**Kick-off: servo pan turntable module**

A firm that rents robot-building kits to schools and clubs needs a small powered turntable. It sits on a robot and turns a camera or sensor about one vertical axis. The kits are built, stripped and posted back many times a year, and broken pieces must be replaceable singly. Plan for 150 a year, as a low-priced product.

**Needs**
- Carry 0.5 kg, centred on the axis and up to 100 mm across, standing or hung upside down.
- Swing at least 120 degrees, and make that swing within 0.6 s.
- Give the payload a platform at least 110 mm across. Its brackets take M2 screws at 8 mm pitch.
- If a hand presses on the platform's edge, stop it within 3 degrees of tilt.
- Stay within 140 x 140 x 60 mm and 300 g, drive included. Payload and outside lead don't count towards the size.
- Bolt to the robot with four M3 screws on a 100 mm square, reachable with the module whole.
- Pack flat. The frame goes together and comes apart by hand, without glue; tools are allowed only at the drive and the platform.
- Work indoors, in the dry.

**Drive**

We supply a standard hobby servo. It runs from the robot's servo header, 6 V and 1 A at most, through a plug 14 x 8 x 2.7 mm. Customers also own two serial-bus servos, which must fit the same kit. Their figures are to be confirmed:
- A: M2 holes 27 x 8 mm, centred 18.5 mm from the shaft; horn face about 37.5 mm above its seat.
- B: M2.5 holes 30 x 22 mm, centred 17.3 mm from the shaft; horn face about 38.5 mm up.
- Both: up to 35 mm wide, reaching 15 mm one way from the shaft and 38 mm the other; M2 horn holes on a 16 mm circle.

**Our shop**

We are a small laser-cutting workshop with one bench mill. There is no money for moulds, and the laser can't cut a hole smaller than 0.7 times the stock's thickness.

# The design

**What the swing asks of the servo**

The worst payload is a 0.5 kg ring 100 mm across: 0.5 × 0.05² = 0.00125 kg m². A 40 g platter adds about 0.00007. To cover 120° in 0.6 s, I take 0.12 s to reach 250°/s and the same to stop. That is 36 rad/s², so the torque is 0.00132 × 36 = 0.048 N m.

The hobby servo stalls at 0.4 N m and runs free at 375°/s on 6 V. I count on 0.2 N m in use, an estimate. At 0.048 N m it should still reach about 330°/s. The frame must hold the full 0.4 N m, because a child will block the platter.

**Straight onto the shaft**

A belt drive would put the servo beside the axis. But the servo turns only 135° and the job needs 120°, so the reduction could be 1.13 at most. That gains almost no torque and costs two pulleys and a second set of bearings. The platter therefore screws to the servo's own 24 mm horn.

A bearing ring under the rim is the other option. A 6 mm ring would make the module 57 mm high, which fits. It would also have to be lined up with the servo's bushes, all for 5 N standing on the axis. I leave it out and let the bushes carry the load.

Instead, a fixed disc, the crown, lies 2 mm below the platter. Bush play of 0.04 mm over 7.5 mm lets the rim drop 61 × 0.04 / 7.5 = 0.33 mm, so it runs clear. A hard push at the edge lands on the crown after 2/61 rad, or 1.9°.

**Flat sheet, 3 mm thick**

At 150 a year, with no moulds and a kit that packs flat, every made piece is laser-cut acrylic. The twelve pieces weigh about 210 g. The same shapes in aluminium would weigh 210 × 2.7 / 1.19 = 476 g, over the limit before the servo is counted.

Acrylic 4 mm thick would give 280 g of sheet and about 340 g in all. In 2 mm sheet, a hook that ends inside the sheet has only 0.25 mm of height left for its 0.8 mm wide ramp, and would jam. So the sheet is 3 mm.

The hobby servo sets the height. The base is 3 mm, the space under the case 3.4, the case below its flanges 26.6, flange to horn top 17, and the platter 3. That makes 53 mm.

**A box that does not carry the torque**

The cast sheet is bought to a spread of 2.7 to 3.3 mm. A plain friction slot would be tight in one kit and loose in the next. If the servo's plate sat in the outer walls, that looseness would show as backlash.

I split the frame. Four walls form an 86 mm square box that props the crown; its corners reach 60.8 mm, just inside the crown's 61 mm radius. Inside stands a separate servo block, 79 mm over its ends in an 80 mm space, fixed to base and crown. Its springs press on laser-cut edges, so they still grip in the thinnest sheet.

**Four kinds of spring, all cut in the sheet**

- *Jaws.* Two jaws in the base press the feet of each long strip outwards by 0.15 mm. The strips are 69 mm apart, so stall puts 0.4 / 0.069 = 5.8 N on each. A stop waits 0.075 mm behind each foot.
- *Hooks.* Eight hooks on the small strips lock base, block and crown behind 1 mm ledges. Each bends 0.6 mm as it snaps. Taken as a plain 3.5 mm beam 17.75 mm long, that is 1.5 × 3200 × 3.5 × 0.6 / 17.75² = 32 MPa, against roughly 70 MPa for cast acrylic in a single pull. That leaves out the notch at the root and the repeated snapping, so the hooks' life must be worked out and tested before release. At rest it stays bent 0.1 mm.
- *Clips.* Four clips on the servo support snap behind the long strips and pinch their posts against the support's ends.
- *Teeth.* Round teeth in the base's slots bow each 3 mm wall by 0.15 mm, so it stands until the crown shuts it in. A wall under 2.85 mm thick stands loose until then.

Upside down, everything but the base hangs on four hooks: about 0.72 kg, or 7.1 N, so 1.8 N each. I estimate that a ledge breaks near 40 N.

**One kit, three servos**

The support takes three heights in the strips. Its top lies 33 mm above the underside for the hobby servo, 12.5 mm for A and 11.5 mm for B. Each horn face then comes to about 50 mm. The slots for A and B would overlap in a small strip, so B's slot is at the other end and the strip is turned over. An engraved arrow shows which way. The crown has a 38 x 56 mm window for the taller bus servos.

**Laser first, then the mill**

In 3 mm sheet the laser stops at 2.1 mm holes. It cuts all the outlines, slots and larger holes. The platter's 88 holes of 2, 1.8, 1.6 and 1.5 mm are drilled. The 56 of 1.6 mm are then tapped M2, and the four of 1.8 mm are counterbored to sink the horn screws. The hooks' pockets in base and crown are milled down to a 1 mm ledge, so no barb stands proud.

**Bought parts and the lead**

Bought are the servo with lead and plug, the round nylon horn, its centre screw, four 1.7 x 5 mm tapping screws, four M3 x 12 screws with washers and lock nuts, and a 300 mm safety cord of 2 mm braided nylon. Thread lock would craze the acrylic, so none is used.

The servo's case stands still, so its lead never twists. The lead leaves low, loops over the base, and passes a small strip and one wall through 10 x 6 mm openings that clear the 8 x 2.7 mm plug. Payload wires need their own slack loop outside.

**Building and stripping it**

1. Press the two ear walls into the base, then swing the two tenon walls upright between them.
2. Screw the servo to the support, add the small strips, and clip on the long ones.
3. Feed the plug out, and press the block into the base.
4. Press on the crown.
5. Screw the platter to the horn, set it on the centred servo, and drive the centre screw through the platter's 8 mm hole.

To strip it, take off the platter and push the barbs back from their pockets. The lower pockets are reached only with the module off the robot.

**Check against the brief**

- 0.5 kg, standing or hung: holds by calculation; hooks, ledges and servo bushes to be tested. The payload must sit on the axis, since the bushes take all tilting.
- 120° in 0.6 s: met by calculation, with 135° of travel; to be timed.
- Platform: met, 122 mm across, with M2 threads at 8 mm pitch. The pattern reaches out to 32 mm along each arm. Screw tips or heads below the platter must stay under about 1 mm, since uneven sheet can narrow the gap to 1.4 mm. So a standard M2 nut, 1.6 mm high, doesn't fit there. Nor does a standard head, so plain 2 mm holes would miss the need for M2 screws. The pattern's 56 holes are therefore drilled 1.6 mm and tapped M2, and the screws go in from above. Even 2.7 mm sheet holds them by 2.7 / 0.4 = 6.75 turns. How many rentals these threads outlast is to be tested.
- Edge stop: met with the hobby servo, at 1.9°, or 2.2° with the worst mix of sheet. Whether the servo stands repeated pushes is to be tested.
- Size: met, 122 x 122 x 53 mm with the hobby servo.
- Mass: not yet shown for every kit. With the hobby servo it is about 270 g by estimate, but 3.3 mm sheet adds up to 210 × 0.1 = 21 g. That makes 291 g, close to the limit, so a kit in the thickest sheet must be weighed. The bus servos' masses are still to be asked for.
- Robot screws: met. They lie 70.7 mm from the axis, outside the 61 mm discs.
- Packs flat, no glue: met. Taking the frame apart by hand is to be tested, since a fingernail must push each barb back inside a 6 mm pocket. Pressing the block in takes an estimated 85 to 135 N, or about half if one side goes first. That is a lot for small hands, and is to be tested with the life of the clips.
- Single replacement pieces: met; nothing is bonded.
- Supply: met, 0.8 A at stall, or 4.8 W.
- Bus servos: to be tested on samples, as are the platter's four plain 2 mm holes for their horns, a close fit on M2 screws. A horn more than 1.2 mm too tall, or 0.9 mm with the worst mix of sheet, lifts the platter out of the 3° edge stop. At A's height the slots leave 3.1 mm for the support, so thicker sheet may bind. As sheet comes up to 3.3 mm thick, it is measured at the laser, and supports are cut only from sheet of 3 mm or less.
- Indoors and dry: met. The gap and holes are unsealed.
- Low price: not costed. Drilling and tapping the platter adds time on the mill.

Two weak spots remain. Acrylic is brittle and must not be wiped with alcohol, which a rental firm has to know. Someone will wipe it all the same, and crazed hooks could drop a hung load, so each kit includes a safety cord, to be tied from the payload's bracket to the robot with slack for the swing. A bracket 50 mm high and 50 mm out lies at most √(121² + 103²) = 159 mm from a robot screw, so 300 mm of cord leaves enough for slack and knots. And nothing clamps the lead at the wall, so a tug reaches the servo. The cable wall needs a tie point for it, which isn't in the model yet.

design.py (build123d, millimetres) builds the pieces and their assembly, and ends with product, the parts list, where each made piece names the folder of its shop programs. Its other words: bodies: what moves as one, the first standing still; joins: how the copies of a body hold; joints: a tree, each at 0 in the pose drawn; cables: drawn only; order: each copy with the way it comes from, and how far; show: about six seconds of the product at work; carries: the load of its use; yearly: how many are made in a year; spec: the ratings, loads, sizes and flows of such a product; turn: leaves its place by turning; drives: what moves each axis; tools: tool points with their payload.

FILE: design.py
"""Pan turret: a clip-together kit of laser-cut black acrylic round one standard hobby servo."""

from math import cos, radians, sin, tan

from build123d import *


# Sheet and fits
T, SPREAD = 3, 0.3  # cast acrylic, all pieces, bought to this spread; every slot, clip, jaw and hook takes sheet from 2.7 to 3.3, but supports are cut only from sheet of 3 or less, as the seat for bus servo A leaves them 3.1
PLAY = 0.2  # along a tab that no spring grips, and across a tab of the thickest sheet
FOOT_PLAY = 0.15  # along the feet that place walls and strips on the base
SLOT = T + SPREAD + PLAY
TAB_H = T - SPREAD  # tabs and hooks end inside the thinnest sheet
TAPER_W, TAPER_L = 0.4, 1.2  # lead-in on both edges of a tab
BARB_LAND, BARB_LEAD = 0.2, 0.2  # the flat on a barb, and how far clear of the slot's end its ramp starts
LEAD_IN = 0.5  # chamfers of the bought parts

# Heights
HEIGHT = 53
GAP = 2  # between crown and platter
PLATTER_Z = HEIGHT - T
CROWN_Z = PLATTER_Z - GAP - T
WALL_H = CROWN_Z - T

# Base plate
BASE, BASE_R = 122, 15
MOUNT_PITCH, MOUNT_D = 100, 3.4  # clearance for M3

# Walls
BOX = 86
INSIDE = BOX - 2 * T
WALL_MID = (BOX - T) / 2
EAR, SEAM = 4, 0.2  # the tenons stand clear of the ears by a seam, so that the walls seat on base and crown
WALL_TAB = 14  # into the crown
CABLE_Y, CABLE_W, CABLE_H, CABLE_R = 16, 10, 6, 2  # the opening passes the plug

# Each wall has three feet in toothed slots. The teeth bow it a little (3 MPa) and keep it upright; the crown locks it in
MID_FOOT, MID_FOOT_TIP = 20, 9  # its slot is the open seam at the foot of each wall; its slanted ends ride up the teeth
END_FOOT, END_FOOT_PITCH = 6, 66
TOOTH_R, TOOTH_PITCH, BOW = 3, 14, 0.15

# Crown and platter
DISC_D = 122
CROWN_WINDOW_L, CROWN_WINDOW_R = 56, 2  # from the front wall, as wide as the saddle: passes the horn and the case of either bus servo
CENTRE_D = 8
GRID = 8  # the bracket pitch of serial-bus servos
GRID_D, GRID_ROWS, GRID_COLUMNS = 1.6, (2, 3, 4), range(-2, 3)  # drilled for an M2 tap: no nut or head fits below the platter
FINE_D, FINE_ROWS, FINE_COLUMNS = 1.5, (5, 6), range(-1, 2)
HORN_CIRCLE, BUS_HORN_D = 16, 2  # the horn circle of serial-bus servos, and its plain holes for M2
SINK_D, SINK_DEPTH = 3.1, 1.2  # the larger holes on the diagonals hide the heads of the horn screws
SINK_HOLE_D = 1.8  # close on the screws, which centre the platter
PAN = 2
TRAVEL = 135  # of the hobby servo; the frame allows full turns

# Standard-size hobby servo; heights from the underside of its flanges
SERVO_L, SERVO_W, SERVO_R = 40.6, 19.8, 1.5
SERVO_OFFSET = 10  # from the shaft to the middle of the case
SERVO_BOTTOM, SERVO_TOP, SERVO_SEAMS = -26.6, 10, (-21.5, -1.5)
FLANGE_L, FLANGE_W, FLANGE_T = 54.4, 18, 2.5
FLANGE_HOLES, FLANGE_HOLE_D, FLANGE_SLIT = (10, 48), 4.2, 2.4
BOSS_D, BOSS_TOP = 13, 11.5
JOURNAL_D, JOURNAL_FOOT, JOURNAL_PLAY = 6, 4, 0.04
SPLINE_D, SPLINE_ROOT, SPLINE_TEETH = 5.9, 5.4, 24
SPLINE_TOP, SPLINE_LEAD = 14.5, 0.4
OUTLET_W, OUTLET_H, OUTLET_PROUD, OUTLET_Z = 5.4, 3, 1, -23.5

# Round horn as sold: the platter's screws cut their threads in its four inner holes
HORN_D, HORN_T, HORN_TOP = 24, 2.2, 17
HUB_D, HUB_FOOT = 9, 11.8
HORN_HOLE_D, RECESS_D, RECESS = 2.7, 5.6, 1.6
LINK_HOLE_D, LINK_CIRCLE, LINK_STEP = 1.3, 20.5, 16
SERVO_Z = PLATTER_Z - HORN_TOP

# Servo block: it stands clear of the walls and is fast in the base
BLOCK = INSIDE - 1  # over the long strips and the support's tongues
SUPPORT = 66  # between the strips
SIDE_TAB = 16  # of the support, into the small strips
TONGUE = 45  # the support's ends, which lie in the notches of the long strips
WINDOW_PLAY = 0.6
LEAD_WAY_W, LEAD_WAY_L = 4.2, 2.5  # the folded lead passes here as the servo goes in
SERVO_HOLE_D = 3.2  # close clearance for M3
# The holes and heights for the two bus servos are estimates
BUS_A_HOLES, BUS_A_AT, BUS_A_D = (27, GRID), 18.5, 2.2
BUS_B_HOLES, BUS_B_AT, BUS_B_D = (30, 22), 17.3, 2.7
SEAT_HOBBY, SEAT_A, SEAT_B = SERVO_Z - 2 * T, 6.5, 5.5  # underside of the support, above the base
SADDLE_W, RELIEF_R = 38, 0.75  # the saddle passes the far end of each servo
SEAT_SLANT = 15  # the notch's end wedges the tongue down on its floor
TENON, STRIP_TAB = 6, 10  # of the small strips: into the long strips, and into base and crown
ARROW_AT, ARROW_L, ARROW_W = (0, 14), 8, 4
ENGRAVE_W, ENGRAVE_DEPTH = 0.15, 0.3

# Four clips of the support snap behind the long strips at any height, and pinch their posts against the tongues
# Each stays bent with 3 N at 6 MPa; a fingernail pushes it out to free the strip
CLIP_ROOT, CLIP_TIP, CLIP_FROM = 6, 2.4, 5
CLIP_TOOTH_R, CLIP_TOOTH, CLIP_BITE = 1.2, 0.4, 0.25
CLIP_BARB, CLIP_HEAD = 1, 2.6
CLIP_EDGE = SUPPORT / 2 - CLIP_ROOT
CLIP_SLIT = CLIP_EDGE - TONGUE / 2
CLIP_FACE = CLIP_EDGE - CLIP_TOOTH + CLIP_BITE  # of the post, where the tooth bears

# Two jaws in the base press the feet of each long strip apart, and take the servo's torque without play
# Each stays bent with 5 N at under 6 MPa; an overload moves the foot less than 0.1 onto its stop
STRIP_FOOT, STRIP_FOOT_PITCH = 6, 46
JAW_ROOT, JAW_TIP, JAW_FROM, JAW_BITE = 9, 4, 3, 0.15
JAW_VEE, JAW_MOUTH = 20, 4  # the vee grips both corners of the foot and centres it
JAW_SLIT, JAW_GAP = 4, 2.2  # before the jaw, and round its back and tip

# Eight hooks of the small strips lock base, block and crown together; each snaps behind a ledge with a square barb
# A hook has room past its barb, so that it snaps in every kit; a push on the barb, from the pocket, frees it
HOOK_ROOT, HOOK_TIP, HOOK_SLIT = 3.5, 2.4, 3
HOOK_BITE, HOOK_BARB, HOOK_GAP = 0.1, 0.5, 0.25
HOOK_EDGE = SUPPORT / 2 - HOOK_ROOT
LEDGE, POCKET_D, POCKET_OFF = 1, 6, 1.5  # the barbs lie sunk in pockets, so that the base stands flat and the platter runs clear

# Three-way servo plug, 2.54 mm pitch, and its flat lead
# Plug and lead come with the servo; the three wires are one ribbon and are drawn singly
PLUG_L, PLUG_W, PLUG_H, PLUG_PITCH = 14, 8, 2.7, 2.54
PLUG_COLLAR, PLUG_STEP = 5.5, 0.3
PLUG_AT, PLUG_HEADING, PLUG_RISE = (-101.5, -35, 5.5), -70, 28
WIRE_D = 1.3

# Screws (thread, length, head diameter, head height), ISO 7089 washer and ISO 10511 lock nut
# No thread lock anywhere: it crazes acrylic
SERVO_SCREW = (3, 12, 5.6, 2.4)  # ISO 7045; tighten 0.1 N m past the lock nut's drag, so that its washer presses the acrylic with 6 MPa
HORN_SCREW, HORN_PITCH = (1.7, 5, 3, 0.6), 0.5  # JCIS 10-70 type 3 head, thread for plastics; turn just snug, 0.03 N m
CENTRE_SCREW, CENTRE_PITCH = (2.5, 8, 5, 2.1), 0.45
WASHER_BORE, WASHER_D, WASHER_T = 3.2, 7, 0.5
NUT_FLATS, NUT_HEX, NUT_H, NUT_COLLAR = 5.5, 2.4, 4, 5.2

UP = (Align.CENTER, Align.MIN)
STANDING = (Align.CENTER, Align.CENTER, Align.MIN)
HANGING = (Align.CENTER, Align.CENTER, Align.MAX)
QUARTERS = (0, 90, 180, 270)
SLOT_MID = (SUPPORT - PLAY + SLOT) / 2  # a strip's slot leaves its room on the outside
POCKETS = [(x * SLOT_MID, y * (HOOK_EDGE + POCKET_OFF)) for x, y in ((1, 1), (-1, 1), (-1, -1), (1, -1))]


def tab(length, height=TAB_H):
    """A tab standing on y = 0, tapered at its end."""
    half = length / 2
    with BuildSketch() as outline:
        Polygon((-half, 0), (half, 0), (half, height - TAPER_L), (half - TAPER_W, height),
                (TAPER_W - half, height), (-half, height - TAPER_L), align=None)
    return outline.sketch


def barbed_arm(root, tip, taper, catch, end, barb, face):
    """A spring arm along Y that narrows between the two heights of taper. Its barb stands out from x = 0 and rides over a face at x = face."""
    with BuildSketch() as arm:
        Polygon((0, 0), (root, 0), (root, taper[0]), (tip, taper[1]), (tip, end), (face + BARB_LEAD, end),
                (-barb, catch + BARB_LAND), (-barb, catch), (0, catch), align=None)
    return arm.sketch


def toothed_slots():
    """The base's three slots for the wall on +X. The end feet bear on teeth outside, the middle foot on teeth inside."""
    inner = INSIDE / 2 - SPREAD - PLAY
    with BuildSketch() as slots:
        with Locations((inner, 0)):
            Rectangle(BOX / 2 + BOW + SPREAD + PLAY / 2 - inner, MID_FOOT + PLAY, align=(Align.MIN, Align.CENTER))
            with GridLocations(0, END_FOOT_PITCH, 1, 2):
                Rectangle(BOX / 2 + PLAY - inner, END_FOOT + FOOT_PLAY, align=(Align.MIN, Align.CENTER))
        with Locations((INSIDE / 2 + BOW - TOOTH_R, 0)), GridLocations(0, TOOTH_PITCH, 1, 2):
            Circle(TOOTH_R, mode=Mode.SUBTRACT)
        with Locations((BOX / 2 + TOOTH_R, 0)), GridLocations(0, END_FOOT_PITCH, 1, 2):
            Circle(TOOTH_R, mode=Mode.SUBTRACT)
    return slots.sketch


def jaw_slots():
    """The base's four slots for the feet of the long strips. The inner end of each is a jaw with a vee, the outer end a stop."""
    slant, middle = tan(radians(JAW_VEE)), (SUPPORT + T) / 2
    edge = (STRIP_FOOT_PITCH - STRIP_FOOT) / 2 + JAW_BITE + (JAW_MOUTH - T) / 2 * slant
    root, tip = JAW_FROM + JAW_SLIT / 2, middle + JAW_MOUTH / 2
    back = [(edge - JAW_ROOT - JAW_GAP / 2, root), (edge - JAW_TIP - JAW_GAP / 2, tip + JAW_GAP / 2)]
    with BuildSketch() as slots:
        with Locations(((STRIP_FOOT_PITCH + STRIP_FOOT + FOOT_PLAY) / 2, middle)):
            Rectangle(STRIP_FOOT / 2, SLOT, align=(Align.MAX, Align.CENTER))
        with Locations((edge + JAW_SLIT / 2, root)):
            Circle(JAW_SLIT / 2)
            Rectangle(JAW_SLIT, tip + JAW_GAP - root, align=UP)
        with Locations((edge, middle)):
            Polygon((0, -JAW_MOUTH / 2), (0, JAW_MOUTH / 2), (-JAW_MOUTH / 2 * slant, 0), align=None)
        SlotArc(Edge.make_line(*back), JAW_GAP)
        with Locations(back[1]):
            Rectangle(edge - back[1][0], JAW_GAP, align=(Align.MIN, Align.CENTER))
        mirror(about=Plane.YZ)
        mirror(about=Plane.XZ)
    return slots.sketch


def hook_slots():
    """The slots that base and crown have for the small strips: one for the tab and two for the hooks of each."""
    length = HOOK_ROOT - HOOK_BITE
    with BuildSketch() as slots:
        with GridLocations(2 * SLOT_MID, 0, 2, 1):
            Rectangle(SLOT, STRIP_TAB + PLAY)
        with GridLocations(2 * SLOT_MID, SUPPORT - length, 2, 2):
            Rectangle(SLOT, length)
    return slots.sketch


def notch(width, height, radius):
    """An opening in an edge at y = 0, with round far corners."""
    with BuildSketch() as outline:
        Rectangle(width, height, align=UP)
        fillet(outline.vertices().group_by(Axis.Y)[-1], radius)
    return outline.sketch


def wall_outline():
    """What all walls share: three feet for the base and a tab for the crown."""
    with BuildSketch() as outline:
        Rectangle(BOX, WALL_H, align=UP)
        Polygon((-MID_FOOT / 2, 0), (-MID_FOOT_TIP / 2, -TAB_H), (MID_FOOT_TIP / 2, -TAB_H), (MID_FOOT / 2, 0), align=None)
        with GridLocations(END_FOOT_PITCH, 0, 2, 1):
            add(tab(END_FOOT), rotation=180)
        with Locations((0, WALL_H)):
            add(tab(WALL_TAB))
    return outline.sketch


def ear_wall_outline():
    """A wall whose ends are notched for the tenons, leaving an ear above and below."""
    with BuildSketch() as outline:
        add(wall_outline())
        with Locations((0, WALL_H / 2)), GridLocations(BOX, 0, 2, 1):
            Rectangle(2 * SLOT, WALL_H - 2 * EAR + 2 * SEAM, mode=Mode.SUBTRACT)
    return outline.sketch


def arrow_strokes():
    """The lines of the arrow that is engraved on a small strip."""
    x, y = ARROW_AT
    tip = (x, y + ARROW_L)
    return [((x, y), tip), *(((x + side * ARROW_W / 2, tip[1] - ARROW_W), tip) for side in (-1, 1))]


def cross_of_holes(rows, columns):
    """Grid points in the four arms of the platter's cross."""
    arm = [(row * GRID, column * GRID) for row in rows for column in columns]
    return sorted({point for x, y in arm for point in ((x, y), (-x, y), (y, x), (y, -x))})


def spline_outline():
    """The 24-tooth output spline of a standard servo."""
    radii = (SPLINE_D / 2, SPLINE_ROOT / 2)
    with BuildSketch() as outline:
        Polygon(*[Vector(radii[k % 2], 0).rotate(Axis.Z, k * 180 / SPLINE_TEETH) for k in range(2 * SPLINE_TEETH)], align=None)
    return outline.sketch


def make_base_plate():
    with BuildPart() as base:
        with BuildSketch():
            RectangleRounded(BASE, BASE, BASE_R)
            with GridLocations(MOUNT_PITCH, MOUNT_PITCH, 2, 2):
                Circle(MOUNT_D / 2, mode=Mode.SUBTRACT)
            for side in QUARTERS:
                add(toothed_slots(), rotation=side, mode=Mode.SUBTRACT)
            add(jaw_slots(), mode=Mode.SUBTRACT)
            add(hook_slots(), mode=Mode.SUBTRACT)
        extrude(amount=T)
        with Locations(POCKETS):
            Cylinder(POCKET_D / 2, T - LEDGE, align=STANDING, mode=Mode.SUBTRACT)
    return base.part


def make_tenon_wall():
    with BuildPart() as wall:
        with BuildSketch():
            add(wall_outline())
            with Locations((0, WALL_H / 2)), GridLocations(BOX, WALL_H - EAR, 2, 2):
                Rectangle(2 * SLOT, EAR, mode=Mode.SUBTRACT)
        extrude(amount=T)
    return wall.part


def make_ear_wall():
    with BuildPart() as wall:
        extrude(ear_wall_outline(), amount=T)
    return wall.part


def make_cable_wall():
    with BuildPart() as wall:
        with BuildSketch():
            add(ear_wall_outline())
            with Locations((-CABLE_Y, 0)):
                add(notch(CABLE_W, CABLE_H, CABLE_R), mode=Mode.SUBTRACT)
        extrude(amount=T)
    return wall.part


def make_servo_support():
    with BuildPart() as support:
        with BuildSketch():
            # One quarter: the plate, the band that leads to the side tab, and a clip
            root = CLIP_FROM + CLIP_SLIT / 2
            catch = (SUPPORT - PLAY) / 2 + SLOT
            Rectangle(TONGUE / 2, SUPPORT / 2, align=Align.MIN)
            Rectangle(SUPPORT / 2, root, align=Align.MIN)
            with Locations((CLIP_EDGE, 0)):
                add(barbed_arm(CLIP_ROOT, CLIP_TIP, (root + CLIP_SLIT / 2, SUPPORT / 2), catch, catch + CLIP_HEAD, CLIP_BARB, CLIP_FACE - CLIP_EDGE))
            with Locations((CLIP_EDGE - CLIP_TOOTH + CLIP_TOOTH_R, (SUPPORT + T) / 2)):
                Circle(CLIP_TOOTH_R)
            with Locations((CLIP_EDGE - CLIP_SLIT / 2, root)):
                Circle(CLIP_SLIT / 2, mode=Mode.SUBTRACT)
            mirror(about=Plane.YZ)
            mirror(about=Plane.XZ)
            with PolarLocations(SUPPORT / 2, 2):
                add(tab(SIDE_TAB, T), rotation=-90)
            with PolarLocations(SUPPORT / 2, 2, start_angle=90):
                add(tab(TONGUE, (BLOCK - SUPPORT) / 2), rotation=-90)
            # Seat of the standard-size hobby servo: holes on 48 x 10
            with Locations((0, -SERVO_OFFSET)):
                RectangleRounded(SERVO_W + WINDOW_PLAY, SERVO_L + WINDOW_PLAY, SERVO_R, mode=Mode.SUBTRACT)
                with Locations((0, (SERVO_L + WINDOW_PLAY) / 2)):
                    add(notch(OUTLET_W + WINDOW_PLAY, OUTLET_PROUD, OUTLET_PROUD / 2), mode=Mode.SUBTRACT)
                    add(notch(LEAD_WAY_W, LEAD_WAY_L, OUTLET_PROUD), mode=Mode.SUBTRACT)
                with GridLocations(*FLANGE_HOLES, 2, 2):
                    Circle(SERVO_HOLE_D / 2, mode=Mode.SUBTRACT)
            # Seats of the two serial-bus servos, which stand on the plate
            for pitches, at, diameter in ((BUS_A_HOLES, BUS_A_AT, BUS_A_D), (BUS_B_HOLES, BUS_B_AT, BUS_B_D)):
                with Locations((0, -at)), GridLocations(*pitches, 2, 2):
                    Circle(diameter / 2, mode=Mode.SUBTRACT)
        extrude(amount=T)
    return support.part


def make_long_strip():
    """A U whose saddle clears the far end of the servo. At each height a post has a notch for the tongue and a slot for the clip."""
    slant = tan(radians(SEAT_SLANT))
    rise = SEAT_A - SEAT_B  # one tall notch serves both bus servos: the tongue lies on its floor for B and under its roof for A
    with BuildPart() as strip:
        with BuildSketch():
            Rectangle(BLOCK / 2, WALL_H, align=Align.MIN)
            with Locations((STRIP_FOOT_PITCH / 2, 0)):
                add(tab(STRIP_FOOT), rotation=180)
            with Locations((0, SEAT_B)):
                Rectangle(SADDLE_W / 2, WALL_H, align=Align.MIN, mode=Mode.SUBTRACT)
                Rectangle((TONGUE + PLAY) / 2, rise + T + PLAY / 2, align=Align.MIN, mode=Mode.SUBTRACT)
                with Locations(((TONGUE + PLAY) / 2, RELIEF_R)):
                    Circle(RELIEF_R, mode=Mode.SUBTRACT)
            with Locations((0, SEAT_HOBBY)):
                Polygon((0, 0), (TONGUE / 2 + T * slant, 0), (TONGUE / 2 - (SLOT - T) * slant, SLOT), (0, SLOT), align=None, mode=Mode.SUBTRACT)
            for floor, height in ((SEAT_HOBBY, SLOT), (SEAT_B, rise + SLOT)):
                with Locations((CLIP_FACE, floor)):
                    Rectangle(CLIP_TIP + CLIP_BARB + 2 * PLAY, height, align=Align.MIN, mode=Mode.SUBTRACT)
            # The window holds a small strip by its tenon
            with Locations((SLOT_MID, WALL_H / 2)):
                Rectangle(SLOT, TENON + PLAY, mode=Mode.SUBTRACT)
            mirror(about=Plane.YZ)
        extrude(amount=T)
    return strip.part


def small_strip_outline():
    """About its middle, alike either way up: a hook at each corner, a tenon at each end, and a tab and two ways for the lead in each edge."""
    root, catch = (TENON + HOOK_SLIT) / 2, WALL_H / 2 + LEDGE + HOOK_GAP
    with BuildSketch() as outline:
        Rectangle(HOOK_EDGE - HOOK_SLIT, WALL_H / 2, align=Align.MIN)
        Rectangle(SUPPORT / 2, root, align=Align.MIN)
        with Locations((HOOK_EDGE, 0)):
            add(barbed_arm(HOOK_ROOT, HOOK_TIP, (root, WALL_H / 2), catch, WALL_H / 2 + TAB_H, HOOK_BARB, HOOK_BITE))
        with Locations((HOOK_EDGE - HOOK_SLIT / 2, root)):
            Circle(HOOK_SLIT / 2, mode=Mode.SUBTRACT)
        with Locations((CABLE_Y, WALL_H / 2)):
            add(notch(CABLE_W, CABLE_H, CABLE_R), rotation=180, mode=Mode.SUBTRACT)
        mirror(about=Plane.YZ)
        mirror(about=Plane.XZ)
        with PolarLocations(SUPPORT / 2, 2):
            add(tab(TENON, T), rotation=-90)
        with PolarLocations(WALL_H / 2, 2, start_angle=90):
            add(tab(STRIP_TAB), rotation=-90)
    return outline.sketch


def make_small_strip():
    """Arrow up for the hobby servo and bus servo A, arrow down for bus servo B."""
    with BuildPart() as strip:
        with BuildSketch():
            with Locations((0, WALL_H / 2)):
                add(small_strip_outline())
            with Locations([(0, floor) for floor in (SEAT_HOBBY, SEAT_A, WALL_H - SEAT_B - SLOT)]):
                Rectangle(SIDE_TAB + PLAY, SLOT, align=UP, mode=Mode.SUBTRACT)
        extrude(amount=T)
        with BuildSketch(Plane.XY.offset(T)):
            for start, end in arrow_strokes():
                SlotArc(Edge.make_line(start, end), ENGRAVE_W)
        extrude(amount=-ENGRAVE_DEPTH, mode=Mode.SUBTRACT)
    return strip.part


def make_crown():
    with BuildPart() as crown:
        with BuildSketch():
            Circle(DISC_D / 2)
            with Locations((0, -INSIDE / 2)):
                RectangleRounded(SADDLE_W, CROWN_WINDOW_L, CROWN_WINDOW_R, align=UP, mode=Mode.SUBTRACT)
            with PolarLocations(WALL_MID, 4):
                Rectangle(SLOT, WALL_TAB + 2 * PLAY, mode=Mode.SUBTRACT)
            add(hook_slots(), mode=Mode.SUBTRACT)
        extrude(amount=T)
        with Locations((0, 0, T)), Locations(POCKETS):
            Cylinder(POCKET_D / 2, T - LEDGE, align=HANGING, mode=Mode.SUBTRACT)
    return crown.part


def make_platter():
    with BuildPart() as platter:
        with BuildSketch():
            Circle(DISC_D / 2)
            Circle(CENTRE_D / 2, mode=Mode.SUBTRACT)
            with Locations(cross_of_holes(GRID_ROWS, GRID_COLUMNS)):
                Circle(GRID_D / 2, mode=Mode.SUBTRACT)
            with Locations(cross_of_holes(FINE_ROWS, FINE_COLUMNS)):
                Circle(FINE_D / 2, mode=Mode.SUBTRACT)
            with PolarLocations(HORN_CIRCLE / 2, 4):
                Circle(BUS_HORN_D / 2, mode=Mode.SUBTRACT)
        extrude(amount=T)
        with Locations((0, 0, T)), PolarLocations(HORN_CIRCLE / 2, 4, start_angle=45):
            CounterBoreHole(SINK_HOLE_D / 2, SINK_D / 2, SINK_DEPTH)
    return platter.part


def make_servo_case():
    """Bought: bottom cover, body and gear cover, round motor, gears, potentiometer and amplifier."""
    middle = Plane(origin=(0, -SERVO_OFFSET, 0))
    seam, slope, rib, rib_h = 0.3, 3, 1.2, 2
    screw_inset, screw_head, screw_sunk = 2.6, 3.6, 1.2
    with BuildPart() as case:
        with BuildSketch(middle.offset(SERVO_BOTTOM)):
            RectangleRounded(SERVO_W, SERVO_L, SERVO_R)
        extrude(amount=SERVO_TOP - SERVO_BOTTOM)
        # The gear cover slopes over the motor
        far, near = -SERVO_OFFSET - SERVO_L / 2, SERVO_L / 2 - SERVO_OFFSET
        with BuildSketch(Plane.YZ):
            Polygon((far, SERVO_TOP - slope), (far + slope, SERVO_TOP), (far, SERVO_TOP), align=None)
        extrude(amount=SERVO_W, both=True, mode=Mode.SUBTRACT)
        with BuildSketch(*[middle.offset(z) for z in SERVO_SEAMS]):
            Rectangle(SERVO_W, SERVO_L)
            RectangleRounded(SERVO_W - 2 * seam, SERVO_L - 2 * seam, SERVO_R - seam, mode=Mode.SUBTRACT)
        extrude(amount=seam, mode=Mode.SUBTRACT)
        # Flanges with open holes, and a rib on each
        with BuildSketch(middle):
            RectangleRounded(FLANGE_W, FLANGE_L, SERVO_R)
            with GridLocations(*FLANGE_HOLES, 2, 2):
                Circle(FLANGE_HOLE_D / 2, mode=Mode.SUBTRACT)
            with GridLocations(FLANGE_HOLES[0], FLANGE_L, 2, 2):
                Rectangle(FLANGE_SLIT, FLANGE_L - FLANGE_HOLES[1], mode=Mode.SUBTRACT)
        extrude(amount=FLANGE_T)
        with BuildSketch(Plane.YZ):
            with Locations((-SERVO_OFFSET, FLANGE_T)):
                Polygon((-FLANGE_L / 2, 0), (FLANGE_L / 2, 0), (SERVO_L / 2, rib_h), (-SERVO_L / 2, rib_h), align=None)
        extrude(amount=rib / 2, both=True)
        # Boss with the output bush
        with Locations((0, 0, SERVO_TOP)):
            Cylinder(BOSS_D / 2, BOSS_TOP - SERVO_TOP, align=STANDING)
        chamfer(case.edges().group_by(Axis.Z)[-1], LEAD_IN)
        with Locations((0, 0, JOURNAL_FOOT)):
            Cylinder((JOURNAL_D + JOURNAL_PLAY) / 2, BOSS_TOP - JOURNAL_FOOT, align=STANDING, mode=Mode.SUBTRACT)
        # Rubber outlet of the lead
        with Locations((0, near, OUTLET_Z)):
            Box(OUTLET_W, 2 * OUTLET_PROUD, OUTLET_H)
        # Sunk heads of the four case screws
        with BuildSketch(middle.offset(SERVO_BOTTOM)):
            with GridLocations(SERVO_W - 2 * screw_inset, SERVO_L - 2 * screw_inset, 2, 2):
                Circle(screw_head / 2 + seam)
                Circle(screw_head / 2, mode=Mode.SUBTRACT)
                Rectangle(screw_head * 0.6, 2 * seam)
                Rectangle(2 * seam, screw_head * 0.6)
        extrude(amount=screw_sunk, mode=Mode.SUBTRACT)
    return case.part


def make_servo_output():
    """Bought with the case: the journal and spline of the output gear."""
    with BuildPart() as output:
        with Locations((0, 0, JOURNAL_FOOT)):
            Cylinder(JOURNAL_D / 2, BOSS_TOP - JOURNAL_FOOT, align=STANDING)
        extrude(Pos(0, 0, BOSS_TOP) * spline_outline(), amount=SPLINE_TOP - BOSS_TOP, dir=(0, 0, 1))
        with BuildSketch(Plane.XZ):
            with Locations((SPLINE_D / 2, SPLINE_TOP)):
                RegularPolygon(SPLINE_LEAD, 4)
        revolve(axis=Axis.Z, mode=Mode.SUBTRACT)
        with Locations((0, 0, SPLINE_TOP)):
            Hole(CENTRE_SCREW[0] / 2, depth=CENTRE_SCREW[1])
    return output.part


def make_horn():
    """Bought: the servo's round nylon horn, in the servo's heights."""
    with BuildPart() as horn:
        with Locations((0, 0, HORN_TOP)):
            Cylinder(HORN_D / 2, HORN_T, align=HANGING)
            Cylinder(HUB_D / 2, HORN_TOP - HUB_FOOT, align=HANGING)
            CounterBoreHole(HORN_HOLE_D / 2, RECESS_D / 2, RECESS)
            with PolarLocations(HORN_CIRCLE / 2, 4, start_angle=45):
                Hole(LINK_HOLE_D / 2)
            for step in (-LINK_STEP, 0, LINK_STEP):
                with PolarLocations(LINK_CIRCLE / 2, 4, start_angle=step):
                    Hole(LINK_HOLE_D / 2)
        extrude(Pos(0, 0, HUB_FOOT) * spline_outline(), amount=SPLINE_TOP - HUB_FOOT, dir=(0, 0, 1), mode=Mode.SUBTRACT)
    return horn.part


def make_plug():
    """Bought with the servo: the wires enter at x = 0, the pins at the far end."""
    window, window_l, window_depth, lance_l = 1.8, 3.5, 0.7, 2
    mouth, pin, pin_depth = 1.7, 0.8, 6
    along = (Align.MIN, Align.CENTER, Align.CENTER)
    with BuildPart() as plug:
        Box(PLUG_L, PLUG_W - PLUG_STEP, PLUG_H - PLUG_STEP, align=along)
        chamfer(plug.edges().filter_by(Axis.X).group_by(Axis.Z)[0], LEAD_IN)
        Box(PLUG_COLLAR, PLUG_W, PLUG_H, align=along)
        # Windows and lances that hold the three contacts
        with BuildSketch(Plane.XY.offset(PLUG_H / 2)):
            with Locations((PLUG_COLLAR, 0)), GridLocations(0, PLUG_PITCH, 1, 3):
                Rectangle(window_l, window)
                with Locations(((lance_l - window_l) / 2, 0)):
                    Rectangle(lance_l, window - 2 * PLUG_STEP, mode=Mode.SUBTRACT)
        extrude(amount=-window_depth, mode=Mode.SUBTRACT)
        for size, depth in ((mouth, LEAD_IN), (pin, pin_depth)):
            with BuildSketch(Plane.YZ.offset(PLUG_L)):
                with GridLocations(PLUG_PITCH, 0, 3, 1):
                    Rectangle(size, size)
            extrude(amount=-depth, mode=Mode.SUBTRACT)
        with BuildSketch(Plane.YZ):
            with GridLocations(PLUG_PITCH, 0, 3, 1):
                Rectangle(mouth, mouth)
        extrude(amount=LEAD_IN, mode=Mode.SUBTRACT)
    return plug.part


def make_screw(thread, length, head_d, head_h):
    """Pan head screw with a cross recess."""
    with BuildPart() as screw:
        Cylinder(head_d / 2, head_h, align=STANDING)
        fillet(screw.edges().sort_by(Axis.Z)[-1], head_h / 2)
        Cylinder(thread / 2, length, align=HANGING)
        with BuildSketch(Plane.XY.offset(head_h)):
            for angle in (0, 90):
                Rectangle(thread, thread / 5, rotation=angle)
        extrude(amount=-head_h / 2, mode=Mode.SUBTRACT)
    return screw.part


def make_washer():
    """ISO 7089 washer."""
    with BuildPart() as washer:
        Cylinder(WASHER_D / 2, WASHER_T, align=STANDING)
        Hole(WASHER_BORE / 2)
    return washer.part


def make_nut():
    """ISO 10511 nut with a nylon insert."""
    with BuildPart() as nut:
        with BuildSketch():
            RegularPolygon(NUT_FLATS / 2, 6, major_radius=False)
        extrude(amount=NUT_HEX)
        Cylinder(NUT_COLLAR / 2, NUT_H, align=STANDING)
        chamfer(nut.edges().sort_by(Axis.Z)[-1], LEAD_IN)
        Hole(SERVO_SCREW[0] / 2)
    return nut.part


def upright(side, distance):
    """Stands a flat piece on the base, its inner face at that distance from the axis; side 0 is the front."""
    return Rot(0, 0, side) * Pos(0, -distance, T) * Rot(90, 0, 0)


FRONT, RIGHT, BACK, LEFT = QUARTERS
TURNED = Rot(0, 0, PAN)
PLUG_PLACE = Pos(*PLUG_AT) * Rot(0, 0, PLUG_HEADING) * Rot(0, -PLUG_RISE, 0)
SERVO_SCREWS = [(x * FLANGE_HOLES[0] / 2, y * FLANGE_HOLES[1] / 2 - SERVO_OFFSET) for y in (1, -1) for x in (-1, 1)]
HORN_SCREWS = [tuple(Vector(HORN_CIRCLE / 2, 0).rotate(Axis.Z, 45 + angle))[:2] for angle in QUARTERS]

# The middle of the flat lead, from the servo to the plug: x, y, z, and its twist in degrees
OUTLET = (0, SERVO_L / 2 - SERVO_OFFSET + OUTLET_PROUD, SERVO_Z + OUTLET_Z)
LEAD = [(*OUTLET, 0), (-3, 20, 9, 0), (-12, 24, 8, 0), (-22, 19, 6.5, 0), (-31, 14.5, 5.5, 0), (-38.5, 14.5, 5.5, -15),
        (-43, 17, 6.5, -35), (-50, 26, 10, -45), (-60, 38, 16, -45), (-70, 43, 18, -35), (-81, 44, 18, -20), (-91, 43, 17, 0),
        (-100, 42.5, 16, 20), (-112, 42, 16, 30), (-120, 43, 15, 40), (-126.5, 40, 13, 70), (-129, 33, 9, 120), (-127, 18, 5, 160),
        (-123.5, 6, 3, 170), (-120.5, -6, 2, 175), (-116, -14, 1.5, 180), (-110, -22, 1.5, 180), (-104.5, -29, 3, 180)]


def wire(way):
    """The points of one wire: way is -1 for ground, 0 for supply and 1 for signal."""
    end = PLUG_PLACE * Pos(LEAD_IN, way * PLUG_PITCH, 0)
    centres = [Vector(point[:3]) for point in LEAD] + [Vector(PLUG_AT)]
    points = []
    for k, point in enumerate(LEAD):
        heading = (centres[k + 1] - centres[k - 1]).normalized() if k else Vector(0, 1, 0)
        right = heading.cross(Vector(0, 0, 1)).normalized()
        across = right * cos(radians(point[3])) + right.cross(heading) * sin(radians(point[3]))
        points.append(["frame", list(centres[k] + across * way * WIRE_D), list(heading)])
    return points + [["frame", list(end.position), list(end.x_axis.direction)]]


if __name__ == "__main__":
    tenon_wall, long_strip, small_strip = make_tenon_wall(), make_long_strip(), make_small_strip()
    servo_screw, horn_screw, washer, nut = make_screw(*SERVO_SCREW), make_screw(*HORN_SCREW), make_washer(), make_nut()
    assembly = Compound(children=[
        Location((0, 0, 0)) * make_base_plate(),  # Base plate-1
        upright(FRONT, INSIDE / 2) * tenon_wall,  # Tenon wall-1
        upright(BACK, INSIDE / 2) * tenon_wall,  # Tenon wall-2
        upright(RIGHT, INSIDE / 2) * make_ear_wall(),  # Ear wall-1
        upright(LEFT, INSIDE / 2) * make_cable_wall(),  # Cable wall-1
        Location((0, 0, SERVO_Z - T)) * make_servo_support(),  # Servo support-1
        *[upright(side, SUPPORT / 2) * long_strip for side in (FRONT, BACK)],  # Long strip
        *[upright(side, SUPPORT / 2) * small_strip for side in (LEFT, RIGHT)],  # Small strip
        Location((0, 0, SERVO_Z)) * make_servo_case(),  # Servo case-1
        TURNED * Location((0, 0, SERVO_Z)) * make_servo_output(),  # Servo output-1
        *[Location((x, y, SERVO_Z + FLANGE_T)) * washer for x, y in SERVO_SCREWS],  # Servo washer
        *[Location((x, y, SERVO_Z + FLANGE_T + WASHER_T)) * servo_screw for x, y in SERVO_SCREWS],  # Servo screw
        *[Location((x, y, SERVO_Z - T - WASHER_T)) * washer for x, y in SERVO_SCREWS],  # Nut washer
        *[Location((x, y, SERVO_Z - T - WASHER_T), (180, 0, 90)) * nut for x, y in SERVO_SCREWS],  # Servo nut
        Location((0, 0, CROWN_Z)) * make_crown(),  # Crown-1
        TURNED * Location((0, 0, SERVO_Z)) * make_horn(),  # Horn-1
        TURNED * Location((0, 0, PLATTER_Z)) * make_platter(),  # Platter-1
        *[TURNED * Location((x, y, HEIGHT - SINK_DEPTH)) * horn_screw for x, y in HORN_SCREWS],  # Horn screw
        TURNED * Location((0, 0, PLATTER_Z - RECESS)) * make_screw(*CENTRE_SCREW),  # Centre screw-1
        PLUG_PLACE * make_plug(),  # Plug-1
    ])

SERVO = "standard hobby servo HS-422, 4.8 to 6 V, 0.4 N m, with potentiometer, amplifier and lead"
ACRYLIC = {"material": "acrylic", "finish": "black plastic"}
WALLS = ["Tenon wall-1", "Ear wall-1", "Tenon wall-2", "Cable wall-1"]
LONG_STRIPS, SMALL_STRIPS = ["Long strip-1", "Long strip-2"], ["Small strip-1", "Small strip-2"]
LEAN = 6  # a tenon wall goes into its slots leaning out, and swings upright between the ears
ABOVE, BELOW = [0, 0, 1], [0, 0, -1]


def four(name):
    return [f"{name}-{k}" for k in range(1, 5)]


product = {
    "name": "Servo pan turntable module",
    "yearly": 150,
    "pieces": {
        "Base plate": {"folder": "base_plate", **ACRYLIC},
        "Tenon wall": {"folder": "tenon_wall", **ACRYLIC},
        "Ear wall": {"folder": "ear_wall", **ACRYLIC},
        "Cable wall": {"folder": "cable_wall", **ACRYLIC},
        "Servo support": {"folder": "servo_support", **ACRYLIC},
        "Long strip": {"folder": "long_strip", **ACRYLIC},
        "Small strip": {"folder": "small_strip", **ACRYLIC},
        "Crown": {"folder": "crown", **ACRYLIC},
        "Platter": {"folder": "platter", **ACRYLIC},
        "Servo case": {"bought": SERVO, "finish": "black plastic", "material": "ABS", "grams": 43},
        "Servo output": {"bought": SERVO, "finish": "white plastic", "material": "PA6", "grams": 2,
                         "threads": [{"male": False, "d": CENTRE_SCREW[0], "pitch": CENTRE_PITCH,
                                      "from": [0, 0, SPLINE_TOP], "to": [0, 0, SPLINE_TOP - CENTRE_SCREW[1]]}]},
        "Horn": {"bought": "round servo horn 24 mm, 24 teeth", "finish": "white plastic", "material": "PA6", "grams": 1.3},
        "Plug": {"bought": "servo plug, 3-way female, 2.54 mm, 3 A", "finish": "#4a4c60 plastic", "material": "PA6", "grams": 0.5},
        "Servo washer": {"bought": "ISO7089 M3"},
        "Servo screw": {"bought": "ISO7045 M3x12"},
        "Nut washer": {"bought": "ISO7089 M3"},
        "Servo nut": {"bought": "ISO10511 M3"},
        "Horn screw": {"bought": "precision tapping screw for plastics 1.7x5, JCIS 10-70 type 3 pan head, cross recess",
                       "finish": "blackened steel", "material": "steel", "grams": 0.1,
                       "threads": [{"male": True, "d": HORN_SCREW[0], "pitch": -HORN_PITCH, "from": [0, 0, 0], "to": [0, 0, -HORN_SCREW[1]]}]},
        "Centre screw": {"bought": "ISO7045 M2.5x8", "finish": "blackened steel"},
        # Also bought for each kit, but not drawn: a 300 mm safety cord of 2 mm braided nylon
    },
    "bodies": {"frame": ["Base plate-1"],
               "platter": ["Platter-1", "Horn-1", "Servo output-1", "Centre screw-1", *four("Horn screw")]},
    # Teeth, jaws, clips and hooks are drawn as cut, inside what they press on, and give by their bite when fitted
    # The small strips are shut in by their tenons, and the walls between base and crown.
    "joins": [*[[piece, "Base plate-1", "press"] for piece in WALLS + LONG_STRIPS],
              *[["Servo support-1", strip, "snap"] for strip in LONG_STRIPS],
              *[[strip, plate, "snap"] for strip in SMALL_STRIPS for plate in ("Base plate-1", "Crown-1")]],
    "joints": [{"name": "pan", "type": "hinge", "on": "frame", "moves": "platter", "at": [0, 0, SERVO_Z + BOSS_TOP], "axis": ABOVE,
                "range": [-TRAVEL / 2, TRAVEL / 2]}],
    # Peak is the stall torque and speed the free speed, both at 6 V; no lasting torque is published, so rated is an estimate.
    "drives": [{"joint": "pan", "by": ["Servo case-1", "Servo output-1"], "rated": 0.2, "peak": 0.4, "speed": 375, "brake": False}],
    "tools": [{"on": "Platter-1", "at": [0, 0, HEIGHT], "payload_kg": 0.5}],
    "carries": [{"on": ["Platter-1"], "newtons": 5}],
    # One rail: 4.8 to 6 V from the host's servo header, 0.8 A at stall, on red; ground on black (0.33 mm2 wires, 3 A contacts).
    # The host's 50 Hz pulses reach the amplifier in the servo case on yellow; it drives the motor and reads the potentiometer.
    # There is no brake, fan or stop button: the host stops the turret by cutting the rail.
    "cables": [{"d": WIRE_D, "finish": finish, "through": wire(way)}
               for way, finish in ((-1, "black plastic"), (0, "red plastic"), (1, "yellow plastic"))],
    "order": [
        {"put": ["Base plate-1"]},
        {"put": ["Ear wall-1", "Cable wall-1"], "from": ABOVE, "travel": 10},
        *[{"put": [wall], "turn": {"at": [0, side * BOX / 2, T / 2], "axis": [-side, 0, 0], "angle": LEAN},
           "path": [[0, 0, T], [0, side * 10, 0]]} for wall, side in (("Tenon wall-1", -1), ("Tenon wall-2", 1))],
        {"group": "servo block", "steps": [
            {"put": ["Servo support-1"]},
            {"put": ["Servo case-1", "Servo output-1"], "from": ABOVE, "travel": 35},
            {"put": four("Servo washer"), "from": ABOVE, "travel": 15},
            {"put": four("Servo screw"), "from": ABOVE, "travel": 25},
            {"put": four("Nut washer"), "from": BELOW, "travel": 30},
            # An open spanner slides onto each nut from the servo's end, and holds it while the screw is turned
            {"put": four("Servo nut"), "from": BELOW, "travel": 30},
            {"put": ["Small strip-1"], "from": [-1, 0, 0], "travel": 10},
            {"put": ["Small strip-2"], "from": [1, 0, 0], "travel": 10},
            {"put": ["Long strip-1"], "from": [0, -1, 0], "travel": 10},
            {"put": ["Long strip-2"], "from": [0, 1, 0], "travel": 10}]},
        # The plug is on the servo's lead: it is threaded through the support's window and then out through the cable wall
        {"put": ["Plug-1"], "from": ABOVE, "travel": 20},
        {"put": ["@servo block"], "from": ABOVE, "travel": 55},
        {"put": ["Crown-1"], "from": ABOVE, "travel": 10},
        {"group": "table", "steps": [
            {"put": ["Horn-1"]},
            {"put": ["Platter-1"], "from": ABOVE, "travel": 10},
            {"put": four("Horn screw"), "from": ABOVE, "travel": 12}]},
        {"put": ["@table"], "from": ABOVE, "travel": 15},
        {"put": ["Centre screw-1"], "from": ABOVE, "travel": 15},
    ],
    "show": [{"move": {"pan": TRAVEL / 2}, "seconds": 1.2}, {"move": {"pan": TRAVEL / 4}, "seconds": 0.8},
             {"move": {"pan": -TRAVEL / 4}, "seconds": 1.2}, {"move": {"pan": -TRAVEL / 2}, "seconds": 0.8},
             {"move": {"pan": TRAVEL / 2}, "seconds": 1.2}, {"move": {"pan": 0}, "seconds": 0.8}],
    "spec": {"size": [None, None, HEIGHT], "grams": 270, "volts": 6, "watts": 4.8,
             "mates": [["Base plate-1", f"holes {MOUNT_PITCH}"]]},
}
